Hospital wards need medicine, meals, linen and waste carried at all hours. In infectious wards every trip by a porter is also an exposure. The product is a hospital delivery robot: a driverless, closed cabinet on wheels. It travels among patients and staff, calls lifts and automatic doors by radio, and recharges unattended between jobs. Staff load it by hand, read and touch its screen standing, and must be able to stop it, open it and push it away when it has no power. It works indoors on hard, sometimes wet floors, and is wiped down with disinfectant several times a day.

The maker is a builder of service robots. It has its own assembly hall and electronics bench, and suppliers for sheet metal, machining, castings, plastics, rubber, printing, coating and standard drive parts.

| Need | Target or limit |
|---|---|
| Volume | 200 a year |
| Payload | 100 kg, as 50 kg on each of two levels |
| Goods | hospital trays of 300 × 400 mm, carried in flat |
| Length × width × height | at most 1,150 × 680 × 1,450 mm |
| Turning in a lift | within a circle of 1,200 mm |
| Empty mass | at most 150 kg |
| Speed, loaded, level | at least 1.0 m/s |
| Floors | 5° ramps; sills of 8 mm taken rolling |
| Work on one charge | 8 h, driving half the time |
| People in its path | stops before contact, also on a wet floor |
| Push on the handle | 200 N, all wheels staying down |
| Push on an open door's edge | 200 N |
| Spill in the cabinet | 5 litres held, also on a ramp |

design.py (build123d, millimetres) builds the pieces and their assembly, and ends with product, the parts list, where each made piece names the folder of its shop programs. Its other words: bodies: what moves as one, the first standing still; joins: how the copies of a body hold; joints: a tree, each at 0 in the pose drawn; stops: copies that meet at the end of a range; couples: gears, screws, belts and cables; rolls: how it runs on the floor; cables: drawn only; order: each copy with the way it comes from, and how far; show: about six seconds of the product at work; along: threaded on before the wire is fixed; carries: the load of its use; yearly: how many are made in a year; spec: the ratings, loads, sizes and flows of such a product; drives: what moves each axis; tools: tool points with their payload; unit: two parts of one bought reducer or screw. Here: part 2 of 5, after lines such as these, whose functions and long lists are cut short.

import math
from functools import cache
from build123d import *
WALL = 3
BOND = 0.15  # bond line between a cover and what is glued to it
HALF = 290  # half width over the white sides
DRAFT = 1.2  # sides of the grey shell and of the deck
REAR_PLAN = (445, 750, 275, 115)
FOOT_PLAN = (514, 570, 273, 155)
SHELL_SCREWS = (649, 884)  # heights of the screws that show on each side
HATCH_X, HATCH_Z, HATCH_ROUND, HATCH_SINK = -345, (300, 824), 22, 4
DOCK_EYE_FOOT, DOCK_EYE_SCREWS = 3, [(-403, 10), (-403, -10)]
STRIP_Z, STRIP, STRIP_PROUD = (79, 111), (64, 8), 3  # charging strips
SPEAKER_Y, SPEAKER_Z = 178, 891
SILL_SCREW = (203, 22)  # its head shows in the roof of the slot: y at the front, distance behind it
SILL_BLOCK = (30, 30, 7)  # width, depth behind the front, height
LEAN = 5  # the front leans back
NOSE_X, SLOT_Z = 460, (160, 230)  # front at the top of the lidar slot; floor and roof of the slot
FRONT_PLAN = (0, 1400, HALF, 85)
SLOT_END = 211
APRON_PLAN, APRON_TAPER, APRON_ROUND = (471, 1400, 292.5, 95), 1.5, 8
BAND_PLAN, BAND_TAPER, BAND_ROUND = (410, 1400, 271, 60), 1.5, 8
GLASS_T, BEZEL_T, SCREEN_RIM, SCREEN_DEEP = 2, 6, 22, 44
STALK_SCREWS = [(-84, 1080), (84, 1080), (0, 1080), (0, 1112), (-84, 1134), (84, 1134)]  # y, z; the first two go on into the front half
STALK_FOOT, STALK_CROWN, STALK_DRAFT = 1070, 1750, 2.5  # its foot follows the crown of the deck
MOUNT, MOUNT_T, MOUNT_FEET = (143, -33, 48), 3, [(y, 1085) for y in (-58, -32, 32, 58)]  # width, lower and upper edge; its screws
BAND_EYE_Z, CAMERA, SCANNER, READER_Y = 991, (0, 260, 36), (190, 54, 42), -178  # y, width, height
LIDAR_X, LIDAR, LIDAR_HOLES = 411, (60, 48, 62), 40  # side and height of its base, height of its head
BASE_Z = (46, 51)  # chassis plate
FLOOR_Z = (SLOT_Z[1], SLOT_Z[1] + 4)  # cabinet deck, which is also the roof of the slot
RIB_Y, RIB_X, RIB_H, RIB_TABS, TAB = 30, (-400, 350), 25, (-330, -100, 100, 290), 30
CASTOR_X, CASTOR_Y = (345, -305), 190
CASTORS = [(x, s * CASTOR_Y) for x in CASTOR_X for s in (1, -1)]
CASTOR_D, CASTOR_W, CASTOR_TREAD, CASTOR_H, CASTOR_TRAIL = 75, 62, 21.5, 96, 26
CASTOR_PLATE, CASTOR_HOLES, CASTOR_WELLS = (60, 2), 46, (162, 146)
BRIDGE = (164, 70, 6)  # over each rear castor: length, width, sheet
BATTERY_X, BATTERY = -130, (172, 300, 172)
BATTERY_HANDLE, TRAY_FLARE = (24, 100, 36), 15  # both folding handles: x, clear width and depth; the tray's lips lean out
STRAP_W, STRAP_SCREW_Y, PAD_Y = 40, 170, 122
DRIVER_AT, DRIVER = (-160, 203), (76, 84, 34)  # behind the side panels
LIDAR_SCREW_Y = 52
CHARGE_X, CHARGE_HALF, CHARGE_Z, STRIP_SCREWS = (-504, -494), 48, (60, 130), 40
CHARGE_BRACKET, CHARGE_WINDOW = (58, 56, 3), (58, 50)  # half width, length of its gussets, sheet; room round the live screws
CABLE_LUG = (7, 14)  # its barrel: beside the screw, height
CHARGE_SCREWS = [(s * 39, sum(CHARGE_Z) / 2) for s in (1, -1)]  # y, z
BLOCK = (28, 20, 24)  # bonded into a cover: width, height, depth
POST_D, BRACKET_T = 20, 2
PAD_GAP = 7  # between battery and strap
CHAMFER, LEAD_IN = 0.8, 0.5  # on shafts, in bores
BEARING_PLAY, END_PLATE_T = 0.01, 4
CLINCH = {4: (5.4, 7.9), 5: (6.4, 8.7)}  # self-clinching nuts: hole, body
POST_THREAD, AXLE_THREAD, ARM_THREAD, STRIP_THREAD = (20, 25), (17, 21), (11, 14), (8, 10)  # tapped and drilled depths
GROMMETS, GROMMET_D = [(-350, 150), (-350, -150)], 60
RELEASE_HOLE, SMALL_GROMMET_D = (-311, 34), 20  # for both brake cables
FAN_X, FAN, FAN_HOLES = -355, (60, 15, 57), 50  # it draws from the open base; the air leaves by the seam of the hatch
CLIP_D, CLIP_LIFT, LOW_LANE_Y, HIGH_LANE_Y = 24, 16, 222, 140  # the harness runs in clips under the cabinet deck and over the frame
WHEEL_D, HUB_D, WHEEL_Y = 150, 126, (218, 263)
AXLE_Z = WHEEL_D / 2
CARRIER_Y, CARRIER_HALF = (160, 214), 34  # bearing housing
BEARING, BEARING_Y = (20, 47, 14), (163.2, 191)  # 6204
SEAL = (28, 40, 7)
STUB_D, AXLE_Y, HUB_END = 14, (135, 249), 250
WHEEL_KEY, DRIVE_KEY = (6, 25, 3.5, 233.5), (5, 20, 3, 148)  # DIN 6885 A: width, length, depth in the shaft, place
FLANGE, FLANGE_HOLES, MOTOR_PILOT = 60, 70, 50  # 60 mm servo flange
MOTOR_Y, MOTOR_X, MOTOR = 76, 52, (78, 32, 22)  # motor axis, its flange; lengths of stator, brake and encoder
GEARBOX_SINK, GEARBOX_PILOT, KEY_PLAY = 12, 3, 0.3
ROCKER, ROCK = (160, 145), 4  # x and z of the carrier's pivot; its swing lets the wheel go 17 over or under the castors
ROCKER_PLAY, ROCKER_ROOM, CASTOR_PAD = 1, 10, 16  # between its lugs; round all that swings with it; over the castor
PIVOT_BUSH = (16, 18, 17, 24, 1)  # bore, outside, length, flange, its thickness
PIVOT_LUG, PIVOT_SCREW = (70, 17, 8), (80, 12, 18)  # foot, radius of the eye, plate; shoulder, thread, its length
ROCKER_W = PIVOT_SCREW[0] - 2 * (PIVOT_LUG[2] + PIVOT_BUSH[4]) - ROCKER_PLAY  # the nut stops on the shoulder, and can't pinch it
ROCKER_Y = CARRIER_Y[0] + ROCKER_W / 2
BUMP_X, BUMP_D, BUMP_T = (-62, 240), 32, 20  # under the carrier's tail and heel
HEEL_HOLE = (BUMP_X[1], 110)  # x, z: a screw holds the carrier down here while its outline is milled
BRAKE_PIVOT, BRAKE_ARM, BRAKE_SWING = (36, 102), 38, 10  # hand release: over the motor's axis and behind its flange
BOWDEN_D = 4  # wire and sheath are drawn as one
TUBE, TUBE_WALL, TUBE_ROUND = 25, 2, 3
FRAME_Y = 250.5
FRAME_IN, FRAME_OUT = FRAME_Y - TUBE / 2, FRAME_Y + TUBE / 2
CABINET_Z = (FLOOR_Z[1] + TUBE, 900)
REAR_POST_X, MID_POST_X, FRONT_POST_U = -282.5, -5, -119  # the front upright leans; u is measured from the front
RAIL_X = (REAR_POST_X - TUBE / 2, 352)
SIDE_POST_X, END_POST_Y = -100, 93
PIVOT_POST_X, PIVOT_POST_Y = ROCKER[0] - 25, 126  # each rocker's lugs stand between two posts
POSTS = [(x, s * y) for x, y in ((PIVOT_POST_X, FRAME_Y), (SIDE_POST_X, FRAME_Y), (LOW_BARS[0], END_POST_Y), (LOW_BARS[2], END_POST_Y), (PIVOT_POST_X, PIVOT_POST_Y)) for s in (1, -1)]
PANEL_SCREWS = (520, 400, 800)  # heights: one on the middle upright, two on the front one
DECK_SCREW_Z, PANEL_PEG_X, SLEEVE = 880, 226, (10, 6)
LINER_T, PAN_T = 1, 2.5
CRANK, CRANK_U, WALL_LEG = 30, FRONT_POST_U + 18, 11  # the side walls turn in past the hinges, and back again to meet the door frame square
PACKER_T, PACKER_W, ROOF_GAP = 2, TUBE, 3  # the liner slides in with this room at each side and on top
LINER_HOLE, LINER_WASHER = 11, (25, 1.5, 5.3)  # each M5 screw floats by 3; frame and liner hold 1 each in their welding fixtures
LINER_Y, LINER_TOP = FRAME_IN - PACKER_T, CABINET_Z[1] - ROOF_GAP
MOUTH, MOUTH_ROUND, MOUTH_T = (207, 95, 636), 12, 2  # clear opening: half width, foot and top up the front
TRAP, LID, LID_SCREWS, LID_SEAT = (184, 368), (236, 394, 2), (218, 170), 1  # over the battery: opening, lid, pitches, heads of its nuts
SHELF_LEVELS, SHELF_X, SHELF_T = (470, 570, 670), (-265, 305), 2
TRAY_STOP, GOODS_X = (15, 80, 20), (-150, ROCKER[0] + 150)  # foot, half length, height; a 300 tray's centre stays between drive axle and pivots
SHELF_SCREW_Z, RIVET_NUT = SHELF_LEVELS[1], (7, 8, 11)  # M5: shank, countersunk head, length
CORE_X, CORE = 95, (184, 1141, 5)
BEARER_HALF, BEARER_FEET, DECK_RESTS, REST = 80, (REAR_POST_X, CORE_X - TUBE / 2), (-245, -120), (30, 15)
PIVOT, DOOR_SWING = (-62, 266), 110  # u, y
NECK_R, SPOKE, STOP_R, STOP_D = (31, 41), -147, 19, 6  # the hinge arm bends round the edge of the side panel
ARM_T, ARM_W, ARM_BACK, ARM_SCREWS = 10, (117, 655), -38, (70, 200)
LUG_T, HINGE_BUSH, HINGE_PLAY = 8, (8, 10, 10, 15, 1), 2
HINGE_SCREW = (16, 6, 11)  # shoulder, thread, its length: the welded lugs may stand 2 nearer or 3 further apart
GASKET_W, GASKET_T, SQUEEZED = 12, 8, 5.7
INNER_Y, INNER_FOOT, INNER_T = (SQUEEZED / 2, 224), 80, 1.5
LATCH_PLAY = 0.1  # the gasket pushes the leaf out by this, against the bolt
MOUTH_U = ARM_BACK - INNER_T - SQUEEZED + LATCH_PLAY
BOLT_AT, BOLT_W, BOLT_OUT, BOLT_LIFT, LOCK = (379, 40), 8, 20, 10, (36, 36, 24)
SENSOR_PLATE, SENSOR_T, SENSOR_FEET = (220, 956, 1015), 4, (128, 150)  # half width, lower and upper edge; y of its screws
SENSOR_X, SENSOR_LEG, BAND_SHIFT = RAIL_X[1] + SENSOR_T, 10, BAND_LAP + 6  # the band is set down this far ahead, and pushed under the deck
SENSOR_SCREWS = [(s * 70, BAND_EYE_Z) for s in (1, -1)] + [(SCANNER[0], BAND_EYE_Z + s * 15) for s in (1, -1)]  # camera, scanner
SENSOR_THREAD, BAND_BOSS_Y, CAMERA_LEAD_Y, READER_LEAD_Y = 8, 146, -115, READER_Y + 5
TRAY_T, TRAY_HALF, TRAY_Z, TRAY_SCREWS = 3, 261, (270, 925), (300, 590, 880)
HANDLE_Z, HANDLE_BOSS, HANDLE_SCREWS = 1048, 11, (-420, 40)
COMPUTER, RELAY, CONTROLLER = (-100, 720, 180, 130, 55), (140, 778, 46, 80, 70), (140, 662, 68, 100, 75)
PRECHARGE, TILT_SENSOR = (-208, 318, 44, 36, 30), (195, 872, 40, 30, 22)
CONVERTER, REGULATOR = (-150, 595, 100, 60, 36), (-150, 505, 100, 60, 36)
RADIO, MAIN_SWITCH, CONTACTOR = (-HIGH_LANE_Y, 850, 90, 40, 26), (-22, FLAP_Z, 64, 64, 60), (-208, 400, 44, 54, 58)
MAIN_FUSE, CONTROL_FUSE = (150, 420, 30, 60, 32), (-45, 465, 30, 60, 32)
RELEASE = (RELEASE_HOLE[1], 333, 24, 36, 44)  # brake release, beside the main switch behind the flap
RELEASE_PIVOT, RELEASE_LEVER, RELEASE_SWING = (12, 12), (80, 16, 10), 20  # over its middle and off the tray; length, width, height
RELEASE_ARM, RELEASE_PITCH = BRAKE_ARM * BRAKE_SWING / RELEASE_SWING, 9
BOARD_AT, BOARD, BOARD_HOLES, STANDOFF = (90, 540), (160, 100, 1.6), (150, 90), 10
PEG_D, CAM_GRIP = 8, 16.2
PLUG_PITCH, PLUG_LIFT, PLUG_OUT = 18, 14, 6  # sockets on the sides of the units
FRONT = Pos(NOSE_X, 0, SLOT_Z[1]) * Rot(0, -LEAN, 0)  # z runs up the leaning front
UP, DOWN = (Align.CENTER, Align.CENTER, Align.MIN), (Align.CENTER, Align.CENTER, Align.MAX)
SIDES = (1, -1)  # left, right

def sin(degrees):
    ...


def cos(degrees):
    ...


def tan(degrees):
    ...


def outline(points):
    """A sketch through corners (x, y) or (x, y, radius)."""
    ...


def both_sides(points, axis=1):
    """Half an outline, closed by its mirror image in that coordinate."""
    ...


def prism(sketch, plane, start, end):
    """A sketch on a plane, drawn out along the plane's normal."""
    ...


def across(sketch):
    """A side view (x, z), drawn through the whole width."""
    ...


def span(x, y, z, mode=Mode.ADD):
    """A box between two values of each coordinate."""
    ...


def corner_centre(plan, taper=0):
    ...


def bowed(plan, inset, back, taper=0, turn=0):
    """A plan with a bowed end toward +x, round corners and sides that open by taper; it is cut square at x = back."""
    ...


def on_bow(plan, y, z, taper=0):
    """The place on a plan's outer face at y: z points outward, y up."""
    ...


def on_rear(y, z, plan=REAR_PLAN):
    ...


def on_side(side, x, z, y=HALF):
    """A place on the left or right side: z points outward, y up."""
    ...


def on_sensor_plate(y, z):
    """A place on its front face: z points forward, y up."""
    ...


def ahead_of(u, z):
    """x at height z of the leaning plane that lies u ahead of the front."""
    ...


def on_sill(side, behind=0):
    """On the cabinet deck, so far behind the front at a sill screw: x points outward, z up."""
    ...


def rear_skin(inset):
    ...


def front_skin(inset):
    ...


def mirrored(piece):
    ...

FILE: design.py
def make_lock_keeper():
    with BuildPart() as keeper:  # the cam of the hatch's lock bears on this
        add(prism(outline(both_sides([(14, -WALL - 0.2), (14, -17), (7, 0.1 - HATCH_SINK - CAM_GRIP)], 0)), Plane.XZ, -7.5, 7.5))
    return keeper.part


def make_speaker_ring():
    with BuildPart() as ring:
        Cylinder(42, 15, align=DOWN)
        Cylinder(37, 15, align=DOWN, mode=Mode.SUBTRACT)
        add(on_rear(SPEAKER_Y, SPEAKER_Z).inverse() * rear_skin(WALL + BOND), mode=Mode.INTERSECT)
    return ring.part


def make_cover_block():
    """Bonded into a cover, and screwed to the chassis plate from below. y = 0 is the bonded face."""
    wide, high, deep = BLOCK
    with BuildPart() as block:
        add(prism(outline(both_sides([(wide / 2, 0), (wide / 2 - 4, deep, 5)], 0)), Plane.XY, 0, high))
        with Locations((0, deep - 10, 0)):
            Cylinder(3, high, align=UP, mode=Mode.SUBTRACT)  # M5 heat-set insert
    return block.part


def make_sill_block():
    """Bonded behind the sill of a side panel, and screwed to the cabinet deck from below."""
    wide, deep, high = SILL_BLOCK
    with BuildPart() as block:
        with BuildSketch():
            add(outline(both_sides([(0, wide / 2), (-deep, wide / 2 - 6, 5)])))
            holes([(-SILL_SCREW[1], 0)], 5)  # M4 heat-set insert
        extrude(amount=high)
        add(on_sill(1).inverse() * front_skin(WALL + BOND), mode=Mode.INTERSECT)
    return block.part


def boss(d, length, bore):
    with BuildPart() as part:
        Cylinder(d / 2, length, align=UP)
        Cylinder(bore / 2, length, align=UP, mode=Mode.SUBTRACT)
    return part.part


def make_panel_boss():
    return boss(24, HALF - WALL - BOND - FRAME_OUT, 6)


def make_deck_boss():
    return boss(19, 23.4, 6)


def make_shell_boss():
    with BuildPart() as wedge:  # its end follows the draft of the grey shell
        add(boss(20, 12, 5.5))
        split(bisect_by=Plane(Pos(0, 0, REAR_PLAN[2] - WALL - BOND - FRAME_OUT) * Rot(0, DRAFT, 0)), keep=Keep.BOTTOM)
    return wedge.part


def make_band_boss():
    """Bonded into the sensor band, and screwed to the sensor plate."""
    face = on_sensor_plate(BAND_BOSS_Y, BAND_EYE_Z).inverse() * on_bow(BAND_PLAN, BAND_BOSS_Y, BAND_EYE_Z, BAND_TAPER)
    with BuildPart() as wedge:
        add(boss(18, 50, 5))  # M4 heat-set insert
        split(bisect_by=Plane(face).offset(-WALL - BOND), keep=Keep.BOTTOM)
    return wedge.part


def make_screen_boss():
    return boss(9, SCREEN_RIM - WALL - GLASS_T - BEZEL_T, 2.8)


# ---- Chassis
def block_places():
    """Four on the grey shell, then four on the apron."""
    inside = Pos(0, 0, -WALL - 2 * BOND) * Rot(-90, 0, 0)
    flank = lambda s, x, half, taper: on_side(s, x, BASE_Z[1], half - x * tan(taper)) * Rot(0, -s * taper, 0) * Pos(0, 0, BOND)
    shell = [flank(s, -170, REAR_PLAN[2], -DRAFT) for s in SIDES] + [on_rear(s * 110, BASE_Z[1], FOOT_PLAN) for s in SIDES]
    apron = [flank(s, 180, APRON_PLAN[2], APRON_TAPER) for s in SIDES] + [on_bow(APRON_PLAN, s * 110, BASE_Z[1], APRON_TAPER) * Pos(0, 0, BOND) for s in SIDES]
    return [place * inside for place in shell + apron]


def block_screws():
    return [(place * Pos(0, BLOCK[2] - 10, 0)).position for place in block_places()]


def ears(x, y, height):
    """The two screws of a bought box."""
    return [(x, y + s * (height / 2 + 6)) for s in SIDES]


def driver_screws():
    return [(x, y) for s in SIDES for y, x in ears(s * DRIVER_AT[1], DRIVER_AT[0], DRIVER[1])]


def pivot_lugs():
    return [(ROCKER[0], s * (ROCKER_Y + end * (PIVOT_SCREW[0] - PIVOT_LUG[2]) / 2)) for s in SIDES for end in SIDES]


def strap_screws():
    return [(BATTERY_X, s * STRAP_SCREW_Y) for s in SIDES]


def square(pitch, x=0, y=0):
    return [(x + a * pitch / 2, y + b * pitch / 2) for a in SIDES for b in SIDES]


def holes(points, d, mode=Mode.SUBTRACT):
    with Locations(*points):
        Circle(d / 2, mode=mode)


def folded(path, t, radius):
    """Section of bent sheet: path runs along one face, and the metal lies to its left."""
    points = [Vector(p) for p in path]
    lefts = [Vector(-(b - a).Y, (b - a).X).normalized() for a, b in zip(points, points[1:])]
    near, far = [], []
    for p, m, n in zip(points, lefts[:1] + lefts, lefts + lefts[-1:]):
        q, turn = p + (m + n) * (t / (1 + m.dot(n))), (m.cross(n).Z > 0.01) - (m.cross(n).Z < -0.01)
        near.append((p.X, p.Y, radius + t * (turn > 0))[: 2 + abs(turn)])
        far.append((q.X, q.Y, radius + t * (turn < 0))[: 2 + abs(turn)])
    return outline(near + far[::-1])


def make_chassis_plate():
    housing, tyre, tail = (x + ROCKER_ROOM for x in (CARRIER_HALF, WHEEL_D / 2, MOTOR_X + sum(MOTOR)))
    motor, face, t = FLANGE / 2 + 4, CARRIER_Y[1] - 2, BASE_Z[1] - BASE_Z[0]
    drive_well = [(-tyre, 300), (-tyre, face, 5), (-housing, face, 5), (-housing, MOTOR_Y - motor, 5), (tail, MOTOR_Y - motor, 5),
                  (tail, MOTOR_Y + motor, 5), (housing, MOTOR_Y + motor, 5), (housing, face, 5), (tyre, face, 5), (tyre, 300)]
    with BuildPart() as plate:
        with BuildSketch(Plane.XY.offset(BASE_Z[0])):
            add(bowed(FOOT_PLAN, WALL + 2, 0, DRAFT, 180))
            add(bowed(APRON_PLAN, WALL + 2, 0, APRON_TAPER))
            for s in SIDES:
                add(outline([(p[0], s * p[1], *p[2:]) for p in drive_well]), mode=Mode.SUBTRACT)
            for x, well in zip(CASTOR_X, CASTOR_WELLS):
                with Locations(*[(x, s * (CASTOR_Y + 50)) for s in SIDES]):
                    SlotCenterToCenter(100, well, rotation=90, mode=Mode.SUBTRACT)
            with Locations(*pivot_lugs()):
                Rectangle(TAB + 0.3, PIVOT_LUG[2] + 0.3, mode=Mode.SUBTRACT)
            with Locations(*[(x, s * RIB_Y) for x in RIB_TABS for s in SIDES]):
                Rectangle(TAB + 0.3, t + 0.3, mode=Mode.SUBTRACT)
            holes(POSTS, 9)
            holes([(p.X, p.Y) for p in block_screws()], 6)
            holes([(LIDAR_X, s * LIDAR_SCREW_Y) for s in SIDES], 5)  # M5
            holes(driver_screws(), 4)  # M4
        extrude(amount=t)
    return plate.part


def make_pivot_lug():
    """Its tab stands in the chassis plate. A pair is welded on a spacer, and then reamed in line."""
    (foot, eye, t), high = PIVOT_LUG, ROCKER[1] - BASE_Z[1]
    with BuildPart() as lug:
        with BuildSketch():
            add(outline(both_sides([(foot / 2, 0), (eye - 2, high + eye, eye - 1)], 0)))
            Rectangle(TAB, 2 * (BASE_Z[1] - BASE_Z[0] - 1))
            holes([(0, high)], PIVOT_BUSH[0])  # H7
        extrude(amount=t / 2, both=True)
    return lug.part


def make_chassis_rib():
    t = BASE_Z[1] - BASE_Z[0]
    with BuildPart() as rib:
        with BuildSketch():
            add(outline([(RIB_X[0], 0), (RIB_X[1], 0), (RIB_X[1], 8), (RIB_X[1] - 60, RIB_H), (RIB_X[0], RIB_H, 5)]))
            with Locations(*[(x, 0) for x in RIB_TABS]):
                Rectangle(TAB, 2 * (t - 1))
        extrude(amount=t / 2, both=True)
    return rib.part


def make_castor_bridge():
    long, wide, t = BRIDGE
    with BuildPart() as bridge:
        add(prism(folded(both_sides([(long / 2, BASE_Z[1]), (long / 2, CASTOR_H + t)], 0), t, t), Plane.XZ, -wide / 2, wide / 2))
        with Locations(*[(*p, CASTOR_H) for p in square(CASTOR_HOLES)]):
            Cylinder(5.5 / 2, t, align=UP, mode=Mode.SUBTRACT)
    return bridge.part


def blind_thread(size, core, depths, align):
    for d, depth in zip((size, core), depths):
        Cylinder(d / 2, depth, align=align, mode=Mode.SUBTRACT)


def tapped_ends(length):
    """M8 in both ends of a post."""
    with Locations(Rot(180, 0, 0), Pos(0, 0, length)):
        blind_thread(8, 6.8, POST_THREAD, DOWN)


def make_post():
    length = FLOOR_Z[0] - BASE_Z[1]
    with BuildPart() as post:
        Cylinder(POST_D / 2, length, align=UP)
        chamfer(post.edges().filter_by(GeomType.CIRCLE), CHAMFER)
        tapped_ends(length)
    return post.part


def make_cabinet_deck():
    with BuildPart() as deck:
        with BuildSketch(Plane.XY.offset(FLOOR_Z[0])):
            add(outline(both_sides([(-415, 170, 30), (-340, FRAME_OUT, 30), (SLOT_END + 10, FRAME_OUT)])))
            add(bowed((NOSE_X, *FRONT_PLAN[1:]), WALL + 1, SLOT_END + 2))
            holes(POSTS, 9)
            with Locations((BATTERY_X, 0)):  # the battery is lifted out through the cabinet
                RectangleRounded(BATTERY[0] + 10, BATTERY[1] + 10, 8, mode=Mode.SUBTRACT)
            holes(strap_screws(), CLINCH[5][0])
            holes([tuple(on_sill(s, SILL_SCREW[1]).position)[:2] for s in SIDES], 5.5)
            holes(GROMMETS, GROMMET_D)
            holes([RELEASE_HOLE], SMALL_GROMMET_D)
            holes([(FAN_X, 0)], FAN[2])
            holes(square(FAN_HOLES, FAN_X) + DOCK_EYE_SCREWS, 4)  # M4
        extrude(amount=FLOOR_Z[1] - FLOOR_Z[0])
    return deck.part


BATTERY_Z = BASE_Z[1] + RIB_H + BRACKET_T
STRAP_Z = BATTERY_Z + BATTERY[2] + PAD_GAP


def make_battery_tray():
    """A pan whose four lips lead the battery in, welded onto the ribs."""
    x, y, t = BATTERY[0] / 2 + 1.5, BATTERY[1] / 2 + 1.5, BRACKET_T
    with BuildPart() as tray:
        for plane, half, long in ((Plane.XZ, x, y), (Plane.YZ, y, x)):
            add(prism(folded(both_sides([(-half - (22 + t) * tan(TRAY_FLARE), BATTERY_Z + 22), (-half, BATTERY_Z - t)], 0), t, t), plane, 8 - long, long - 8))
    return tray.part


def hat(half, foot, top, screw_y, wide, t):
    """A strip bent to a hat, with a screw hole in each foot."""
    with BuildPart() as strip:
        add(prism(folded(both_sides([(-screw_y - 10, foot), (16 - screw_y, foot), (-half, top - t)], 0), t, t), Plane.YZ, -wide / 2, wide / 2))
        with Locations(*[(0, s * screw_y, foot) for s in SIDES]):
            Cylinder(5.5 / 2, t, align=UP, mode=Mode.SUBTRACT)
    return strip.part


def make_battery_strap():
    return hat(BATTERY[1] / 2 + 4, FLOOR_Z[1], STRAP_Z + BRACKET_T, STRAP_SCREW_Y, STRAP_W, BRACKET_T)


def make_lidar_bracket():
    top = SLOT_Z[0] - LIDAR[1]
    with BuildPart() as bracket:
        add(hat(LIDAR[0] / 2 + 6, BASE_Z[1], top, LIDAR_SCREW_Y, LIDAR[0], BRACKET_T))
        with Locations(*[(*p, top) for p in square(LIDAR_HOLES)]):
            Cylinder(3.4 / 2, BRACKET_T, align=DOWN, mode=Mode.SUBTRACT)
    return bracket.part


def make_charging_bracket():
    """A channel welded on the chassis plate: it backs the block all round, and takes the dock's push."""
    (half, long, t), x, low, high = CHARGE_BRACKET, CHARGE_X[1], BASE_Z[1], CHARGE_Z[1]
    with BuildPart() as bracket:
        add(prism(folded(both_sides([(x + long, half), (x, half)]), t, t), Plane.XY, low, high))
        add(across(outline([(x + 18, high), (x + long, low + 10), (x + long, high)])), mode=Mode.SUBTRACT)
        with BuildSketch(Plane.YZ.offset(x)):
            with Locations((0, sum(STRIP_Z) / 2)):
                RectangleRounded(*CHARGE_WINDOW, 5)
            holes(CHARGE_SCREWS, 5, Mode.ADD)
        extrude(amount=t, mode=Mode.SUBTRACT)
    return bracket.part


def make_charging_block():
    """Insulates the strips from their bracket."""
    with BuildPart() as block:
        with BuildSketch(Plane.YZ.offset(CHARGE_X[0])):
            add(outline(both_sides([(CHARGE_HALF, z, 5) for z in CHARGE_Z], 0)))
            holes([(s * STRIP_SCREWS / 2, z) for s in SIDES for z in STRIP_Z], 4.5)
            holes(CHARGE_SCREWS, 5)  # M4 heat-set inserts
            with Locations(*[(0, z) for z in STRIP_Z]):  # the cable lugs are screwed straight onto the copper
                SlotOverall(22, 10, mode=Mode.SUBTRACT)
        extrude(amount=CHARGE_X[1] - CHARGE_X[0])
    return block.part


def make_charging_strip():
    with BuildPart() as strip:  # z = 0 lies on the block
        with BuildSketch():
            SlotOverall(*STRIP)
        extrude(amount=FOOT_PLAN[0] + STRIP_PROUD + CHARGE_X[0])
        with GridLocations(STRIP_SCREWS / 2, 0, 3, 1):
            blind_thread(4, 3.3, STRIP_THREAD, UP)
    return strip.part


# ---- Rockers
def lands_at(x, swing):
    """The point (x, z) of a carrier that this swing brings to x, level with the tops of the bump rings."""
    return tuple(Vector(ROCKER) + (Vector(x, BASE_Z[1] + BUMP_T) - ROCKER).rotate(Axis.Z, swing))[:2]


def carrier_outline():
    (x, z), (tail, heel), r = ROCKER, BUMP_X, BUMP_D / 2
    low, high, nose, pad = AXLE_Z - CARRIER_HALF, AXLE_Z + CARRIER_HALF, CASTOR_X[0] + CASTOR_PLATE[0] / 2, CASTOR_H + CASTOR_PAD
    end, root, toe = lands_at(tail - r, -ROCK), lands_at(5 - CARRIER_HALF, -ROCK), lands_at(heel + r, ROCK)
    under = [(*end, 3), (*root, 11), (root[0], low, 4), (CARRIER_HALF, low, 4), (CARRIER_HALF, AXLE_Z + 5, 11), (x, z - 20, 30),
             (*lands_at(heel - r, ROCK), 3), (*toe, 3), (toe[0], CASTOR_H, 11), (nose, CASTOR_H, 2)]
    return outline(under + [(nose, pad, 2), (nose - 80, pad, 30), (x, z + 22, 30), (25, high, 30), (end[0], high, 3)])


@cache
def make_left_wheel_carrier():
    """A rocker: the drive wheel bears behind its pivot and the front castor ahead, so both take their share of any load."""
    (inner, outer), wide = CARRIER_Y, CARRIER_Y[0] + ROCKER_W
    with BuildPart() as carrier:
        add(prism(carrier_outline(), Plane.XZ, -wide, -inner))
        span((-WHEEL_D, WHEEL_D / 2 + ROCKER_ROOM), (outer, wide), (0, FLOOR_Z[0]), Mode.SUBTRACT)  # room for the wheel
        with Locations(on_side(1, 0, AXLE_Z, inner)):
            Cylinder((BEARING[1] + BEARING_PLAY) / 2, BEARING_Y[1] + BEARING[2] - inner, align=UP, mode=Mode.SUBTRACT)  # H7: both outer rings and the gearbox's pilot slide in
            Cylinder(SEAL[1] / 2, outer - inner, align=UP, mode=Mode.SUBTRACT)  # H8
            with PolarLocations(FLANGE_HOLES / 2, 4, 45):
                Cylinder(5.5 / 2, outer - inner, align=UP, mode=Mode.SUBTRACT)
        with Locations(on_side(1, 0, AXLE_Z, outer)), PolarLocations(FLANGE_HOLES / 2, 4, 45):
            Cylinder(5, GEARBOX_SINK, align=DOWN, mode=Mode.SUBTRACT)
        with Locations(on_side(1, *ROCKER, inner)):
            Cylinder(PIVOT_BUSH[1] / 2, ROCKER_W, align=UP, mode=Mode.SUBTRACT)  # H7
        with Locations(on_side(1, *HEEL_HOLE, inner)):
            Cylinder(5.5 / 2, ROCKER_W, align=UP, mode=Mode.SUBTRACT)
        rims = carrier.edges().filter_by(GeomType.CIRCLE)
        chamfer([e for e in rims if e.is_closed and e.radius > 8 and round(e.arc_center.Y) in (inner, outer, wide)], LEAD_IN)
        with Locations(*[(*p, CASTOR_H) for p in square(CASTOR_HOLES, *CASTORS[0])]):
            Cylinder(5.5 / 2, CASTOR_PAD, align=UP, mode=Mode.SUBTRACT)
    return carrier.part


def make_right_wheel_carrier():
    return mirrored(make_left_wheel_carrier())


def make_bump_ring():
    return boss(BUMP_D, BUMP_T, 15)


# ---- Drive unit but for the wheel: z runs outward along the axle, y up
def make_end_plate():
    """Draws hub, sleeve and bearing up against the axle's collar."""
    return boss(30, END_PLATE_T, 6.6)


def keyseat(key, d):
    wide, long, deep, z = key
    with BuildSketch(Plane(origin=(0, d / 2 - deep, z), x_dir=(0, 0, 1), z_dir=(0, 1, 0))) as seat:
        SlotOverall(long, wide)
    extrude(seat.sketch, amount=deep + 1, mode=Mode.SUBTRACT)


def keyway(key, d, z):
    span((-key[0] / 2, key[0] / 2), (0, d / 2 + key[0] - key[2] + KEY_PLAY), z, Mode.SUBTRACT)


def turned(profile):
    """A piece revolved about z from corners (r, z)."""
    with BuildPart() as part:
        with BuildSketch(Plane.XZ):
            add(outline(profile))
        revolve(axis=Axis.Z)
    return part.part


def axle_profile():
    stub, seat, hub = STUB_D / 2 - 0.01, BEARING[0] / 2 + 0.005, BEARING[0] / 2 - 0.01  # h7, k6, h7
    (start, end), low, high = AXLE_Y, BEARING_Y[0] + BEARING[2], BEARING_Y[1] + BEARING[2]
    return [(stub - CHAMFER, start), (stub, start + CHAMFER), (stub, BEARING_Y[0] - CHAMFER), (seat - CHAMFER, BEARING_Y[0] - CHAMFER), (seat, BEARING_Y[0]), (seat, low), (13, low),
            (13, BEARING_Y[1]), (seat, BEARING_Y[1]), (seat, high - 0.5), (hub, high), (hub, end - CHAMFER), (hub - CHAMFER, end)]


def make_axle():
    with BuildPart() as axle:
        add(turned([(0, AXLE_Y[0]), *axle_profile(), (0, AXLE_Y[1])]))
        keyseat(WHEEL_KEY, BEARING[0])
        keyseat(DRIVE_KEY, STUB_D)
        with Locations((0, 0, AXLE_Y[1])):
            blind_thread(6, 5, AXLE_THREAD, DOWN)
    return axle.part


def make_seal_sleeve():
    bore, out, long = BEARING[0] / 2, SEAL[0] / 2, WHEEL_Y[0] - BEARING_Y[1] - BEARING[2]
    return turned([(bore, 0), (out - LEAD_IN, 0), (out, 2 * LEAD_IN), (out, long - LEAD_IN), (out - LEAD_IN, long), (bore, long)])


def hub_profile():
    bore, rim, (inner, outer) = BEARING[0] / 2, HUB_D / 2, WHEEL_Y
    rib = [(rim, inner + 4), (rim + 5, inner + 4), (rim + 5, outer - 4), (rim, outer - 4)]  # locks the tyre sideways
    return [(bore, inner + LEAD_IN), (bore + LEAD_IN, inner), (rim, inner), *rib, (rim, outer), (rim - 10, outer), (rim - 16, HUB_END), (bore, HUB_END)]


def make_wheel_hub():
    with BuildPart() as hub:
        add(turned(hub_profile()))
        keyway(WHEEL_KEY, BEARING[0], WHEEL_Y)
    return hub.part


def make_tyre():
    rim, tread, (inner, outer) = HUB_D / 2, WHEEL_D / 2, WHEEL_Y
    with BuildPart() as tyre:
        with BuildSketch(Plane.XZ) as section:
            with BuildLine():
                Polyline((tread - 1.5, outer), (rim, outer), (rim, inner), (tread - 1.5, inner))
                ThreePointArc((tread - 1.5, inner), (tread, (inner + outer) / 2), (tread - 1.5, outer))
            make_face()
            fillet(section.vertices().group_by(Axis.X)[-1], 4)
            add(outline(hub_profile()), mode=Mode.SUBTRACT)
        revolve(axis=Axis.Z)
    return tyre.part


# ---- Upper frame: square tubes along z. A hole is (z, the way that its wall faces, diameter).
def tube(start, end, drilled, mitre=0):
    with BuildPart() as part:
        with BuildSketch(Plane.XY.offset(start - TUBE)):
            RectangleRounded(TUBE, TUBE, TUBE_ROUND)
            RectangleRounded(TUBE - 2 * TUBE_WALL, TUBE - 2 * TUBE_WALL, TUBE_ROUND - TUBE_WALL, mode=Mode.SUBTRACT)
        extrude(amount=end - start + 2 * TUBE)
        split(bisect_by=Plane(Pos(0, 0, start) * Rot(0, mitre, 0)), keep=Keep.TOP)
        split(bisect_by=Plane(Pos(0, 0, end) * Rot(0, mitre, 0)), keep=Keep.BOTTOM)
        for z, way, d in drilled:
            with Locations(Pos(0, 0, z) * Rot(0, 0, way) * Rot(0, 90, 0)):
                Cylinder(d / 2, TUBE, align=UP, mode=Mode.SUBTRACT)
                if d == RIVET_NUT[0]:
                    with Locations((0, 0, TUBE / 2)):
                        Cone(d / 2, RIVET_NUT[1] / 2, (RIVET_NUT[1] - d) / 2, align=DOWN, mode=Mode.SUBTRACT)
    return part.part


def bolted_down(places):
    """A hole for an M8 screw in the lower wall, and one for its head in the upper."""
    return [hole for z in places for hole in ((z, 0, 9), (z, 180, 15))]


def crossed(places, d=SLEEVE[0]):
    return [(z, way, d) for z in places for way in (90, -90)]


def leaning(z, u=FRONT_POST_U):
    """Length up the front at which the front upright, or another leaning piece, reaches height z."""
    return (z - SLOT_Z[1] - u * sin(LEAN)) / cos(LEAN)


def make_lower_rail():
    return tube(*RAIL_X, bolted_down((PIVOT_POST_X, SIDE_POST_X)) + crossed((PANEL_PEG_X, -PANEL_PEG_X), 12))


def make_upper_rail():
    return tube(*RAIL_X, [])


def make_cross_bar():
    return tube(-FRAME_IN, FRAME_IN, bolted_down((END_POST_Y, -END_POST_Y)))


def make_pivot_bar():
    return tube(-FRAME_IN, FRAME_IN, bolted_down((PIVOT_POST_Y, -PIVOT_POST_Y)))


def make_stalk_bar():
    return tube(-FRAME_IN, FRAME_IN, [])


def lock_screws():
    return [y for s in SIDES for _, y in ears(0, s * BOLT_AT[1], LOCK[1])]


def sensor_feet():
    return [s * y for s in SIDES for y in SENSOR_FEET]


def make_lock_bar():
    locks = [hole for y in lock_screws() for hole in ((y, 0, 5.5), (y, 180, 11))]
    return tube(-FRAME_IN, FRAME_IN, locks + [(y, 0, RIVET_NUT[0]) for y in sensor_feet()])

def make_sensor_plate():
    """Carries camera, scanner and band on the lock bar; the shut doors hide its screws."""
    half, low, high = SENSOR_PLATE
    near, far, foot = SENSOR_FEET[0] - SENSOR_LEG, SENSOR_FEET[1] + SENSOR_LEG, TOP_Z - SENSOR_LEG
    with BuildPart() as plate:
        with BuildSketch(Plane.YZ.offset(RAIL_X[1])):
            add(outline(both_sides([(near, low, 8), (near, foot, 4), (far, foot, 4), (far, low, 8), (half, low, 6), (half, high, 6)], 0)))
            holes([(y, TOP_Z) for y in sensor_feet()], 5.5)
            holes(SENSOR_SCREWS + [(s * BAND_BOSS_Y, BAND_EYE_Z) for s in SIDES], 4.5)
            holes([(y, BAND_EYE_Z) for y in (CAMERA_LEAD_Y, SCANNER[0])], 16)  # ways for their plugs
            holes([(READER_LEAD_Y, BAND_EYE_Z)], SMALL_GROMMET_D)
        extrude(amount=SENSOR_T)
    return plate.part


def make_rear_upright():
    return tube(*CABINET_Z, [(z, 180, RIVET_NUT[0]) for z in TRAY_SCREWS])


def make_middle_upright():
    return tube(*CABINET_Z, [(z, 90, RIVET_NUT[0]) for z in SHELL_SCREWS] + [(z, -90, RIVET_NUT[0]) for z in SHELF_LEVELS] + crossed(PANEL_SCREWS[:1]))


def make_front_upright():
    shelf = crossed(map(leaning, SHELF_LEVELS), RIVET_NUT[0])
    return tube(*map(leaning, CABINET_Z), shelf + crossed(map(leaning, (*PANEL_SCREWS[1:], DECK_SCREW_Z))), LEAN)


def make_frame_sleeve():
    """Welded through an upright, so that a cover's screw doesn't crush it."""
    return boss(SLEEVE[0], TUBE, SLEEVE[1])


def make_deck_bearer():
    """A channel on two bars of the frame: it carries the handle, and what is set down on the deck."""
    top, tail, (rear, front) = CABINET_Z[1] + TUBE, HANDLE_SCREWS[0] - 12, BEARER_FEET
    foot, arch = TUBE / 2 - TUBE_ROUND, HANDLE_Z - 45
    cheek = [(tail, HANDLE_Z), (tail, HANDLE_Z - 28, 5), (rear - foot, top), (rear + foot, top), (rear + 45, arch, 20), (front - 45, arch, 20), (front - foot, top), (front + foot, top), (front + foot, HANDLE_Z)]
    with BuildPart() as bearer:
        add(prism(folded(both_sides([(BEARER_HALF, top), (BEARER_HALF, HANDLE_Z)], 0), BRACKET_T, BRACKET_T), Plane.YZ, tail, front + foot))
        add(across(outline(cheek)), mode=Mode.INTERSECT)
        with Locations(*[(HANDLE_SCREWS[0], s * HANDLE_SCREWS[1], HANDLE_Z) for s in SIDES]):
            Cylinder(3.3, BRACKET_T, align=DOWN, mode=Mode.SUBTRACT)
    return bearer.part


def make_deck_rest():
    with BuildPart() as rest:
        Box(REST[0], 2 * BEARER_HALF - 10, REST[1], align=UP)
    return rest.part


def polar(radius, angle):
    return radius * cos(angle), radius * sin(angle)


def make_hinge_lug():
    """Welded to the front upright, round the pivot; the door's stop pin runs in its slot, whose end stops the open leaf."""
    root = FRONT_POST_U + TUBE / 2 - PIVOT[0]
    with BuildPart() as lug:
        with BuildSketch():
            add(outline([(root, -24), (-12, -27, 20), (14, -27, 10), (26, -11.5, 5), (1.5, 9, 8), (root, -7)]))
            with BuildLine(mode=Mode.PRIVATE):
                track = CenterArc((0, 0), STOP_R, SPOKE - 5, DOOR_SWING + 4.4)
            SlotArc(track, STOP_D + 0.4, mode=Mode.SUBTRACT)
            holes([(0, 0)], HINGE_SCREW[1])  # M6
        extrude(amount=LUG_T / 2, both=True)
    return lug.part


def make_stalk_core():
    wide, top, t = CORE
    low = CABINET_Z[1] + 4
    with BuildPart() as core:
        with BuildSketch():
            add(outline(both_sides([(wide / 2, low, 4), (wide / 2, top, 4)], 0)))
            add(outline(both_sides([(25, low + 42, 15), (25, STALK_FOOT - 18, 15)], 0)), mode=Mode.SUBTRACT)
            holes(STALK_SCREWS[:2], 4.5)
            holes(STALK_SCREWS[2:], 4)  # M4
            holes(MOUNT_FEET, 5)  # M5
        extrude(amount=t)
    return core.part


# ---- Cabinet
def panel_screws():
    return [(MID_POST_X, PANEL_SCREWS[0])] + [(ahead_of(FRONT_POST_U, z), z) for z in PANEL_SCREWS[1:]]


def shelf_screws(z):
    return [(MID_POST_X, z), (ahead_of(FRONT_POST_U, z), z)]


def lid_screws():
    return [(BATTERY_X + s * LID_SCREWS[0] / 2, k * LID_SCREWS[1]) for s in SIDES for k in (-1, 0, 1)]


def lug_levels():
    reach = ARM_T / 2 + HINGE_BUSH[4] + LUG_T / 2
    return ARM_W[0] - reach, ARM_W[1] + reach + HINGE_PLAY


def on_liner(side, x, z, lift=0):
    """A place on the inside of a side wall, or of its shelf rail: z points into the cabinet."""
    return on_side(side, x, z, LINER_Y - LINER_T - SHELF_T * (z == SHELF_SCREW_Z) - lift) * Rot(180, 0, 0)


DECK_SCREW = (ahead_of(FRONT_POST_U, DECK_SCREW_Z), DECK_SCREW_Z)
WALL_SCREWS = [*[p for z in SHELF_LEVELS for p in shelf_screws(z)], *panel_screws(), DECK_SCREW]
LINER_BACK = REAR_POST_X + TUBE / 2
LINER_Z = (CABINET_Z[0] + PAN_T, LINER_TOP - LINER_T)


@cache
def make_left_wall():
    side, end = LINER_Y - LINER_T, MOUTH_U - MOUTH_T
    jamb = side - (end - WALL_LEG - CRANK_U) * tan(CRANK)
    with BuildPart() as wall:
        add(prism(folded([(-800, side), (CRANK_U, side), (end - WALL_LEG, jamb), (end, jamb)], LINER_T, LINER_T), Plane(FRONT), 0, 800))
        span((LINER_BACK, 500), (0, HALF), LINER_Z, Mode.INTERSECT)
        with Locations(*[on_side(1, *p, LINER_Y) for p in WALL_SCREWS]):
            Cylinder(LINER_HOLE / 2, 5, mode=Mode.SUBTRACT)
    return wall.part


def make_right_wall():
    return mirrored(make_left_wall())


def packer(screws):
    """Pushed between an upright and the fitted liner, so that the screws don't draw the wall out."""
    with BuildPart() as strip:
        with BuildSketch():
            add(outline(both_sides([(PACKER_W / 2, min(screws) - 10, 3), (PACKER_W / 2, max(screws) + 10, 3)], 0)))
            holes([(0, along) for along in screws], 7)
        extrude(amount=PACKER_T)
    return strip.part


def make_middle_packer():
    return packer((PANEL_SCREWS[0], *SHELF_LEVELS))


def make_front_packer():
    return packer([leaning(z) for z in (*PANEL_SCREWS[1:], *SHELF_LEVELS, DECK_SCREW_Z)])


def make_back_wall():
    with BuildPart() as wall:
        span((LINER_BACK, LINER_BACK + LINER_T), (LINER_T - LINER_Y, LINER_Y - LINER_T), LINER_Z)
    return wall.part


def make_cabinet_floor():
    with BuildPart() as floor:
        with BuildSketch(Plane.XY.offset(CABINET_Z[0])):
            add(outline(both_sides([(LINER_BACK, LINER_Y), (RAIL_X[1] + 10, LINER_Y)])))
            add(bowed((ahead_of(0, CABINET_Z[0]), *FRONT_PLAN[1:]), 17, RAIL_X[1] + 4))
            with Locations((BATTERY_X, 0)):
                RectangleRounded(*TRAP, 8, mode=Mode.SUBTRACT)
            holes(lid_screws(), RIVET_NUT[0])
        extrude(amount=PAN_T)
    return floor.part


def make_floor_lid():
    with BuildPart() as lid:
        with BuildSketch():
            RectangleRounded(*LID[:2], 12)
            holes([(x - BATTERY_X, y) for x, y in lid_screws()], 6)
        extrude(amount=LID[2])
    return lid.part


def make_cabinet_roof():
    with BuildPart() as roof:
        span((LINER_BACK, ahead_of(MOUTH_U - MOUTH_T, LINER_TOP)), (-LINER_Y, LINER_Y), (LINER_Z[1], LINER_TOP))
    return roof.part


def mouth(grow):
    """The cabinet's opening, seen square to the front."""
    half, foot, top = MOUTH
    return outline(both_sides([(half + grow, foot - grow, MOUTH_ROUND + grow), (half + grow, top + grow, MOUTH_ROUND + grow)], 0))


def make_door_frame():
    """Closes the liner at the front: the gasket lies on it, and its sill keeps spills in."""
    back = MOUTH_U - MOUTH_T
    with BuildPart() as frame:
        with BuildSketch(Plane.YZ.offset(back)):
            add(outline(both_sides([(INNER_Y[1] - 2, leaning(z, back)) for z in (LINER_Z[0], LINER_TOP)], 0)))
            add(mouth(0), mode=Mode.SUBTRACT)
        extrude(amount=MOUTH_T)
    return frame.part


SHELF_Z, SHELF_Y = SHELF_SCREW_Z + 22, LINER_Y - 4  # it tilts out past the screws' heads


@cache
def make_left_shelf_rail():
    wall, front = LINER_Y - LINER_T, ahead_of(FRONT_POST_U, SHELF_SCREW_Z)
    with BuildPart() as rail:
        add(prism(folded([(wall, SHELF_SCREW_Z - 18), (wall, SHELF_Z), (wall - 22, SHELF_Z)], 2, 2), Plane.YZ, SHELF_X[0] + 8, front + 13))
        with BuildSketch(Plane.XZ.offset(-wall)):
            with Locations((front, SHELF_SCREW_Z)):
                Circle(5.5 / 2)
            with Locations((MID_POST_X, SHELF_SCREW_Z)):  # the front upright leans: this slot suits all three levels
                SlotCenterToCenter((SHELF_LEVELS[2] - SHELF_LEVELS[0]) * tan(LEAN), 5.5)
        extrude(amount=2, mode=Mode.SUBTRACT)
    return rail.part


def make_right_shelf_rail():
    return mirrored(make_left_shelf_rail())


def make_shelf():
    back, front = SHELF_X
    return prism(folded([(back, SHELF_Z + 22), (back, SHELF_Z), (front, SHELF_Z), (front, SHELF_Z + 22)], SHELF_T, SHELF_T), Plane.XZ, -SHELF_Y, SHELF_Y)


def make_tray_stop():
    """An angle, welded on all round; a tray's edge meets its face at x = 0."""
    foot, half, high = TRAY_STOP
    return prism(folded([(-foot, 0), (0, 0), (0, high)], SHELF_T, SHELF_T), Plane.XZ, -half, half)


def make_hinge_arm():
    """A rib bonded across the leaf, which ends in a goose neck round the edge of the side panel."""
    near, far = NECK_R
    bolt = (FRONT.inverse() * Pos(*BOLT_AT, CABINET_Z[1] - BOLT_OUT)).position
    with BuildSketch() as neck:
        Circle(far)
        add(outline([(0, 0), polar(90, SPOKE), polar(90, -90), polar(90, -20)]), mode=Mode.INTERSECT)
    with BuildPart() as arm:
        with BuildSketch():
            add(outline([(ARM_BACK, 8), (0, 8), (0, PIVOT[1]), (ARM_BACK, PIVOT[1])]))
            with Locations(PIVOT):
                add(neck.sketch)
                Circle(near, mode=Mode.SUBTRACT)
                Circle(8)
                with Locations(polar((far - 6.2) / 2, SPOKE)):
                    SlotCenterToCenter(far - 6.2, 12, rotation=SPOKE)
                holes([(0, 0)], HINGE_BUSH[1])  # H7
                holes([polar(STOP_R, SPOKE)], STOP_D)  # H12, for a spring pin
            add(bowed(FRONT_PLAN, WALL + BOND, -200), mode=Mode.INTERSECT)
            with Locations((bolt.X + 2 - LATCH_PLAY, bolt.Y)):
                RectangleRounded(BOLT_W + 4, BOLT_W + 6, 1.5, mode=Mode.SUBTRACT)
        extrude(amount=ARM_T / 2, both=True)
        with Locations(*[Pos(ARM_BACK, y, 0) * Rot(0, 90, 0) for y in ARM_SCREWS]):
            blind_thread(4, 3.3, ARM_THREAD, UP)
    return arm.part


@cache
def make_left_door_inner():
    """Both flanges are bonded to the skin, and the arms close the ends: the leaf is a box that doesn't twist."""
    back, (near, far), centre = ARM_BACK - INNER_T, INNER_Y, corner_centre(FRONT_PLAN)
    skin = centre.X + math.sqrt((FRONT_PLAN[3] - WALL - BOND) ** 2 - (far - centre.Y) ** 2)
    with BuildPart() as inner:
        add(prism(folded([(skin, far), (back, far), (back, near), (-WALL - BOND, near)], INNER_T, INNER_T), Plane.XY, INNER_FOOT, ARM_W[1] + ARM_T / 2))
        for w, way in zip(ARM_W, SIDES):  # the outer flange lies between the arms
            span((back, 0), (MOUTH[0] + 1 + GASKET_W, far), (w + way * (ARM_T / 2 + 1), w - way * 50), Mode.SUBTRACT)
        with Locations(*[Pos(back, y, w) * Rot(0, 90, 0) for y in ARM_SCREWS for w in ARM_W]):
            Cylinder(4.5 / 2, 5, mode=Mode.SUBTRACT)
    return inner.part


def make_right_door_inner():
    return mirrored(make_left_door_inner())


# ---- Electronics tray
TRAY_UNITS = (COMPUTER, CONVERTER, REGULATOR, RELAY, CONTROLLER, PRECHARGE, TILT_SENSOR, RADIO, MAIN_SWITCH, MAIN_FUSE, CONTROL_FUSE, CONTACTOR, RELEASE)


def on_tray(y, z, lift=0):
    """A place on the tray's rear face: z points rearward, y up."""
    return Pos(RAIL_X[0] - TRAY_T - lift, y, z) * Rot(0, 0, -90) * Rot(90, 0, 0)


def tray_box_screws():
    return [p for y, z, _, high, _ in TRAY_UNITS for p in ears(y, z, high)]


def board_holes():
    return [(a * BOARD_HOLES[0] / 2, b * BOARD_HOLES[1] / 2) for a in (-1, 0, 1) for b in SIDES]


def board_screws():
    return [(BOARD_AT[0] + a, BOARD_AT[1] + b) for a, b in board_holes()]


def make_electronics_tray():
    with BuildPart() as tray:
        with BuildSketch(Plane.YZ.offset(RAIL_X[0])):
            add(outline(both_sides([(TRAY_HALF, z, 6) for z in TRAY_Z], 0)))
            holes([(s * FRAME_Y, z) for s in SIDES for z in TRAY_SCREWS], 6.6)
            holes(tray_box_screws(), CLINCH[4][0])
            holes(board_screws(), 3)  # M3
        extrude(amount=-TRAY_T)
    return tray.part


def make_interface_board():
    with BuildPart() as board:
        with BuildSketch():
            Rectangle(*BOARD[:2])
            holes(board_holes(), 3.2)
        extrude(amount=BOARD[2])
    return board.part


# ---- Standard parts
HEX_KEY = {3: (2.5, 2), 4: (3, 2.5), 5: (4, 3), 6: (5, 4), 8: (6, 5)}  # cap screw, button head
CAP_HEAD = {3: 5.5, 4: 7, 5: 8.5, 6: 10, 8: 13}
BUTTON_HEAD = {3: 5.7, 4: 7.6, 5: 9.5, 6: 10.5, 8: 14}
SHOULDER_HEAD = {8: (13, 5.5, 4), 16: (24, 10, 8)}  # diameter, height, key


def hexagon(flats, start, end, mode=Mode.ADD):
    with BuildSketch(Plane.XY.offset(start)) as section:
        RegularPolygon(flats / 2, 6, major_radius=False)
    extrude(section.sketch, amount=end - start, mode=mode)


@cache
def make_cap_screw(d, length):
    with BuildPart() as screw:
        Cylinder(CAP_HEAD[d] / 2, d, align=UP)
        Cylinder(d / 2, length, align=DOWN)
        hexagon(HEX_KEY[d][0], d / 2, d, Mode.SUBTRACT)
    return screw.part


@cache
def make_button_screw(d, length):
    head, high = BUTTON_HEAD[d] / 2, 0.55 * d
    with BuildPart() as screw:
        add(turned([(0, -length), (d / 2, -length), (d / 2, 0), (head, 0), (head, 0.15 * high), (0.88 * head, 0.5 * high), (0.45 * head, high), (0, high)]))
        hexagon(HEX_KEY[d][1], 0.35 * high, high, Mode.SUBTRACT)
    return screw.part


@cache
def make_tapping_screw():
    with BuildPart() as screw:
        add(turned([(0, -13), (0.35, -13), (1.75, -10.2), (1.75, 0), (3.3, 0), (3.3, 1.7), (2.25, 2.9), (0, 2.9)]))
        with Locations(Pos(0, 0, 2.9), Pos(0, 0, 2.9) * Rot(0, 0, 90)):
            Box(3.6, 0.8, 3, mode=Mode.SUBTRACT)
    return screw.part


@cache
def make_shoulder_screw(d, shoulder, size, long):
    """ISO 7379; z = 0 is the end of its shoulder."""
    (head, high, key), r, neck = SHOULDER_HEAD[d], d / 2 - 0.02, 0.39 * size
    with BuildPart() as screw:
        add(turned([(0, -long), (size / 2, -long), (size / 2, -2), (neck, -2), (neck, 0), (r, 0), (r, shoulder), (head / 2, shoulder), (head / 2, shoulder + high), (0, shoulder + high)]))
        hexagon(key, shoulder + high / 3, shoulder + high, Mode.SUBTRACT)
    return screw.part


@cache
def make_stop_pin():
    r, long = STOP_D / 2, 18
    with BuildPart() as pin:
        add(turned([(r - 1.2, 0), (r - 0.6, 0), (r, 1.3), (r, long - 1.3), (r - 0.6, long), (r - 1.2, long)]))
        span((-r, 0), (-0.35, 0.35), (0, long), Mode.SUBTRACT)
    return pin.part


@cache
def make_clinch_nut(d):
    shank, body = CLINCH[d]
    return turned([(d / 2, -0.9), (shank / 2, -0.9), (shank / 2, 0), (body / 2, 0), (body / 2, 2), (d / 2, 2)])


@cache
def make_nut(d, flats, high):
    with BuildPart() as nut:
        hexagon(flats, 0, high)
        Cylinder(d / 2, high, align=UP, mode=Mode.SUBTRACT)
    return nut.part


@cache
def make_insert(d, length):
    return turned([(d / 2, 0), (d / 2, -length), (d / 2 + 0.5, -length), (d / 2 + 0.5, 0)])


@cache
def make_rivet_nut():
    shank, head, length = RIVET_NUT
    return turned([(2.5, 0), (2.5, -length), (shank / 2 - 0.5, -length), (shank / 2, 0.5 - length), (shank / 2, (shank - head) / 2), (head / 2, 0)])


@cache
def make_lid_nut():
    r = RIVET_NUT[0] / 2
    return turned([(0, -17), (r, -17), (r, 0), (5, 0), (5, LID_SEAT), (2.5, LID_SEAT), (2.5, -15), (0, -15)])


@cache
def make_cable_lug():
    aside, high = CABLE_LUG
    with BuildPart() as lug:
        with BuildSketch():
            SlotCenterPoint((aside / 2 - 0.75, 0), (0, 0), 8)
            holes([(0, 0)], 4.3)
        extrude(amount=0.8)
        with Locations((aside, 0, 0)):
            Cylinder(2.2, high, align=UP)
    return lug.part


@cache
def make_cable_clip():
    with BuildPart() as clip:
        Box(19, 28, CLIP_LIFT - CLIP_D / 2 - 0.5, align=UP)
        with BuildSketch(Plane(origin=(0, 0, CLIP_LIFT), z_dir=(1, 0, 0))):
            Circle(CLIP_D / 2 + 1.5)
            Circle(CLIP_D / 2, mode=Mode.SUBTRACT)
        extrude(amount=5, both=True)
    return clip.part


@cache
def make_standoff():
    with BuildPart() as standoff:
        hexagon(5.5, 0, STANDOFF)
        Cylinder(1.5, 6, align=DOWN)
        with Locations((0, 0, STANDOFF)):
            Cylinder(1.5, 6, align=DOWN, mode=Mode.SUBTRACT)
    return standoff.part


@cache
def make_flanged_bush(sizes):
    bore, out, long, flange, t = sizes
    return turned([(bore / 2, t), (bore / 2, t - long), (out / 2 - 0.4, t - long), (out / 2, t - long + 0.4), (out / 2, 0), (flange / 2, 0), (flange / 2, t)])


@cache
def make_key(key):
    with BuildPart() as part:
        with BuildSketch():
            SlotOverall(key[1], key[0])
        extrude(amount=key[0])
    return part.part


def in_keyseat(key, d):
    return Plane(origin=(0, d / 2 - key[2], key[3]), x_dir=(0, 0, 1), z_dir=(0, 1, 0)).location


@cache
def make_shaft_seal():
    r, out, wide = SEAL[0] / 2, SEAL[1] / 2, SEAL[2]
    return turned([(r + 1.5, 0), (out, 0), (out, wide - 0.7), (out - 0.4, wide), (out - 1.6, wide), (out - 1.6, 2), (r + 2.2, 2), (r + 2.5, wide - 0.4), (r + 1.6, wide - 0.4), (r, 5), (r + 1.4, 2)])


@cache
def make_grommet(hole, bore, sheet):
    """Push-in type: a low lip goes through the sheet, and a wide flange stops on it."""
    lip, flange = hole / 2 + min(1.5, hole / 20), hole / 2 + 2
    return turned([(bore / 2, -2), (lip, -2, 1), (lip, 0), (hole / 2, 0), (hole / 2, sheet), (flange, sheet), (flange, sheet + 2, 1), (bore / 2, sheet + 2)])


# ---- Bought units
@cache
def make_castor_mount():
    side, t = CASTOR_PLATE
    with BuildPart() as mount:
        with BuildSketch():
            RectangleRounded(side, side, 4)
            holes(square(CASTOR_HOLES), 6)
        extrude(amount=-t)
        Cylinder(0.36 * side, t + 7, align=DOWN)  # ball race
        Cylinder(5, 42.5, align=DOWN)  # swivel pin
    return mount.part


CASTOR_AXLE = Pos(-CASTOR_TRAIL, 0, CASTOR_D / 2 - CASTOR_H)


@cache
def make_castor_hood():
    gap = CASTOR_W - 2 * CASTOR_TREAD
    with BuildPart() as hood:
        with BuildSketch(Plane(CASTOR_AXLE * Rot(90, 0, 0))):
            Circle(CASTOR_D / 2 + 3)
            Rectangle(3 * CASTOR_D, 3 * CASTOR_D, rotation=-35, align=(Align.CENTER, Align.MAX), mode=Mode.SUBTRACT)
        extrude(amount=CASTOR_W / 2 - 0.5, both=True)
        with Locations((0, 0, -CASTOR_PLATE[1] - 7.2)):
            Cylinder(gap / 2 + 1.5, CASTOR_D / 2, align=DOWN)
        with Locations(CASTOR_AXLE * Rot(90, 0, 0)):
            Cylinder(0.3 * CASTOR_D, gap)
            with Locations(*[(0, 0, s * (CASTOR_W + gap) / 4) for s in SIDES]):
                Cylinder(CASTOR_D / 2 + 1, CASTOR_TREAD, mode=Mode.SUBTRACT)
            Cylinder(3, CASTOR_W - 8)  # steel axle
        Cylinder(5.1, 42.7, align=DOWN, mode=Mode.SUBTRACT)
    return hood.part


@cache
def make_castor_wheel():
    inner, outer, r = CASTOR_W / 2 - CASTOR_TREAD + 0.3, CASTOR_W / 2, CASTOR_D / 2
    return turned([(3.1, inner), (r, inner, 2.5), (r, outer, 2.5), (27, outer), (27, outer - 1.5), (9, outer - 1.5), (9, outer), (0, outer), (0, outer - 3.9), (3.1, outer - 3.9)])


TO_MOTOR = Pos(MOTOR_X, 0, MOTOR_Y) * Rot(0, 90, 0)  # from the gearbox's frame to the motor's: z runs from its flange to its tail
MOTOR_KEY = (*DRIVE_KEY[:3], -17)


@cache
def make_gearbox_case():
    face = CARRIER_Y[0]
    with BuildPart() as case:
        with Locations((0, 0, MOTOR_Y)):
            Box(FLANGE, FLANGE, FLANGE)  # bevel stage
            Cylinder(FLANGE / 2 - 0.5, face - MOTOR_Y, align=UP)  # ring gear of both planetary stages
        with BuildSketch(Plane.XY.offset(face), Plane(TO_MOTOR)):
            RectangleRounded(FLANGE, FLANGE, 4)
            with PolarLocations(FLANGE_HOLES / 2, 4, 45):
                Circle(2.5, mode=Mode.SUBTRACT)
        extrude(amount=-12)
        with Locations((0, 0, face)):
            Cylinder(BEARING[1] / 2 - 0.01, GEARBOX_PILOT, align=UP)  # the pilot keeps the outer rings in, with 0.2 of end float
            Cylinder(20, GEARBOX_PILOT, align=UP, mode=Mode.SUBTRACT)
        with Locations(TO_MOTOR):
            Cylinder(FLANGE / 2 - 2, MOTOR_X, align=DOWN)
            Cylinder(MOTOR_PILOT / 2, 3.5, align=DOWN, mode=Mode.SUBTRACT)
        add(gearbox_output(0.05), mode=Mode.SUBTRACT)
        add(TO_MOTOR * gearbox_input(0.05), mode=Mode.SUBTRACT)
    return case.part


def gearbox_output(play):
    start, end = MOTOR_Y + 13 - play, CARRIER_Y[0]
    return turned([(0, start), (23 + play, start), (23 + play, end - 30 + play), (12.5 + play, end - 30 + play), (12.5 + play, end), (0, end)])


def gearbox_input(play):
    r, end = 12 + play, -MOTOR_X - 12 - play
    return turned([(0, end), (r, end), (r, -20 - play), (r + 5, -20 - play), (r + 5, -12 + play), (r, -12 + play), (r, -3.5), (0, -3.5)])


@cache
def make_gearbox_output():
    with BuildPart() as output:
        add(gearbox_output(0))
        with Locations((0, 0, AXLE_Y[0] - 2)):
            Cylinder(STUB_D / 2, 30, align=UP, mode=Mode.SUBTRACT)
        keyway(DRIVE_KEY, STUB_D, (AXLE_Y[0] - 2, CARRIER_Y[0]))
    return output.part


@cache
def make_gearbox_input():
    with BuildPart() as pinion:
        add(gearbox_input(0))
        Cylinder(STUB_D / 2, 32, align=DOWN, mode=Mode.SUBTRACT)
        keyway(MOTOR_KEY, STUB_D, (-32, 0))
    return pinion.part


def motor_section():
    with BuildSketch() as section:
        Rectangle(FLANGE, FLANGE)
        with GridLocations(FLANGE, FLANGE, 2, 2):  # room for the flange screws
            RectangleRounded(22, 22, 5, mode=Mode.SUBTRACT)
    return section.sketch


def motor_rotor(play):
    shaft, core, end = STUB_D / 2 - 0.01 + play, 15 + play, sum(MOTOR) - 10 + play
    return turned([(0, -30), (shaft, -30), (shaft, 14 - play), (core, 14 - play), (core, MOTOR[0] - 12 + play), (4 + play, MOTOR[0] - 12 + play), (4 + play, end), (0, end)])


@cache
def make_motor_stator():
    with BuildPart() as stator:
        with BuildSketch():
            RectangleRounded(FLANGE, FLANGE, 4)
            with PolarLocations(FLANGE_HOLES / 2, 4, 45):
                Circle(5.5 / 2, mode=Mode.SUBTRACT)
        extrude(amount=7)
        add(prism(motor_section(), Plane.XY, 7, MOTOR[0]))
        Cylinder(MOTOR_PILOT / 2 - 0.01, 3, align=DOWN)
        add(motor_rotor(0.05), mode=Mode.SUBTRACT)
    return stator.part


@cache
def make_motor_rotor():
    with BuildPart() as rotor:
        add(motor_rotor(0))
        keyseat(MOTOR_KEY, STUB_D)
    return rotor.part


BRAKE_PIN = Pos(0, *BRAKE_PIVOT) * Rot(0, 90, 0)
BRAKE_EYE = Pos(0, BRAKE_PIVOT[0] + BRAKE_ARM, BRAKE_PIVOT[1] - 5)  # the cable pulls here


@cache
def make_motor_brake():
    (y, z), eye = BRAKE_PIVOT, BRAKE_EYE.position.Y
    with BuildPart() as brake:
        span((-6, 6), (FLANGE / 2, y + 6), (z - 6, z + 6))  # fork of the lever
        span((-2.2, 2.2), (FLANGE / 2, y + 6), (z - 6, z + 6), Mode.SUBTRACT)
        with Locations(BRAKE_PIN):
            Cylinder(2, 12)
        span((-8, 8), (FLANGE / 2, eye + 7), (MOTOR[0], MOTOR[0] + 4))  # seat of the cable's sheath
        with Locations(BRAKE_EYE):
            Cylinder(BOWDEN_D / 2 + 0.25, 50, mode=Mode.SUBTRACT)
        add(prism(motor_section(), Plane.XY, MOTOR[0], sum(MOTOR[:2])))
        add(motor_rotor(0.05), mode=Mode.SUBTRACT)
    return brake.part


@cache
def make_brake_lever():
    """Lifts the brake's armature against its springs, which also bring it back."""
    y, z = BRAKE_PIVOT
    with BuildPart() as lever:
        with BuildSketch(Plane.YZ):
            SlotCenterPoint((y + BRAKE_ARM / 2 + 1, z), (y, z), 10)
            holes([BRAKE_PIVOT], 4.1)
        extrude(amount=2, both=True)
    return lever.part


RELEASE_PIN = Pos(0, *RELEASE_PIVOT) * Rot(0, 90, 0)
RELEASE_EYES = [Pos(-s * RELEASE_PITCH / 2, RELEASE_PIVOT[0] - RELEASE_LEVER[2] / 2, RELEASE_PIVOT[1] + RELEASE_ARM) * Rot(-90, 0, 0) for s in SIDES]


def make_release_body():
    """Its detent holds the lever up, and its switch then keeps the stop circuit open."""
    (wide, high, deep), slot = RELEASE[2:], RELEASE_LEVER[1] / 2 + 0.1
    with BuildPart() as body:
        add(make_box(wide, high, deep))
        span((-slot, slot), (0, high / 2), (4, deep), Mode.SUBTRACT)
        with Locations(RELEASE_PIN):
            Cylinder(2.5, wide)
        with Locations(*RELEASE_EYES):
            Cylinder(BOWDEN_D / 2 + 0.25, high, align=DOWN, mode=Mode.SUBTRACT)
        with Locations((-wide / 2, -PLUG_PITCH / 2, PLUG_LIFT)):
            Box(2 * PLUG_OUT, PLUG_PITCH - 4, 12)
    return body.part


def make_release_lever():
    (y, z), (long, wide, high) = RELEASE_PIVOT, RELEASE_LEVER
    with BuildPart() as lever:
        with BuildSketch(Plane.YZ):
            SlotCenterPoint((y, z + long / 2), (y, z), high)
            holes([RELEASE_PIVOT], 5.1)
        extrude(amount=wide / 2, both=True)
    return lever.part


@cache
def make_motor_encoder():
    with BuildPart() as encoder:
        add(turned([(0, sum(MOTOR[:2])), (26, sum(MOTOR[:2])), (26, sum(MOTOR), 3), (0, sum(MOTOR))]))
        add(motor_rotor(0.05), mode=Mode.SUBTRACT)
    return encoder.part
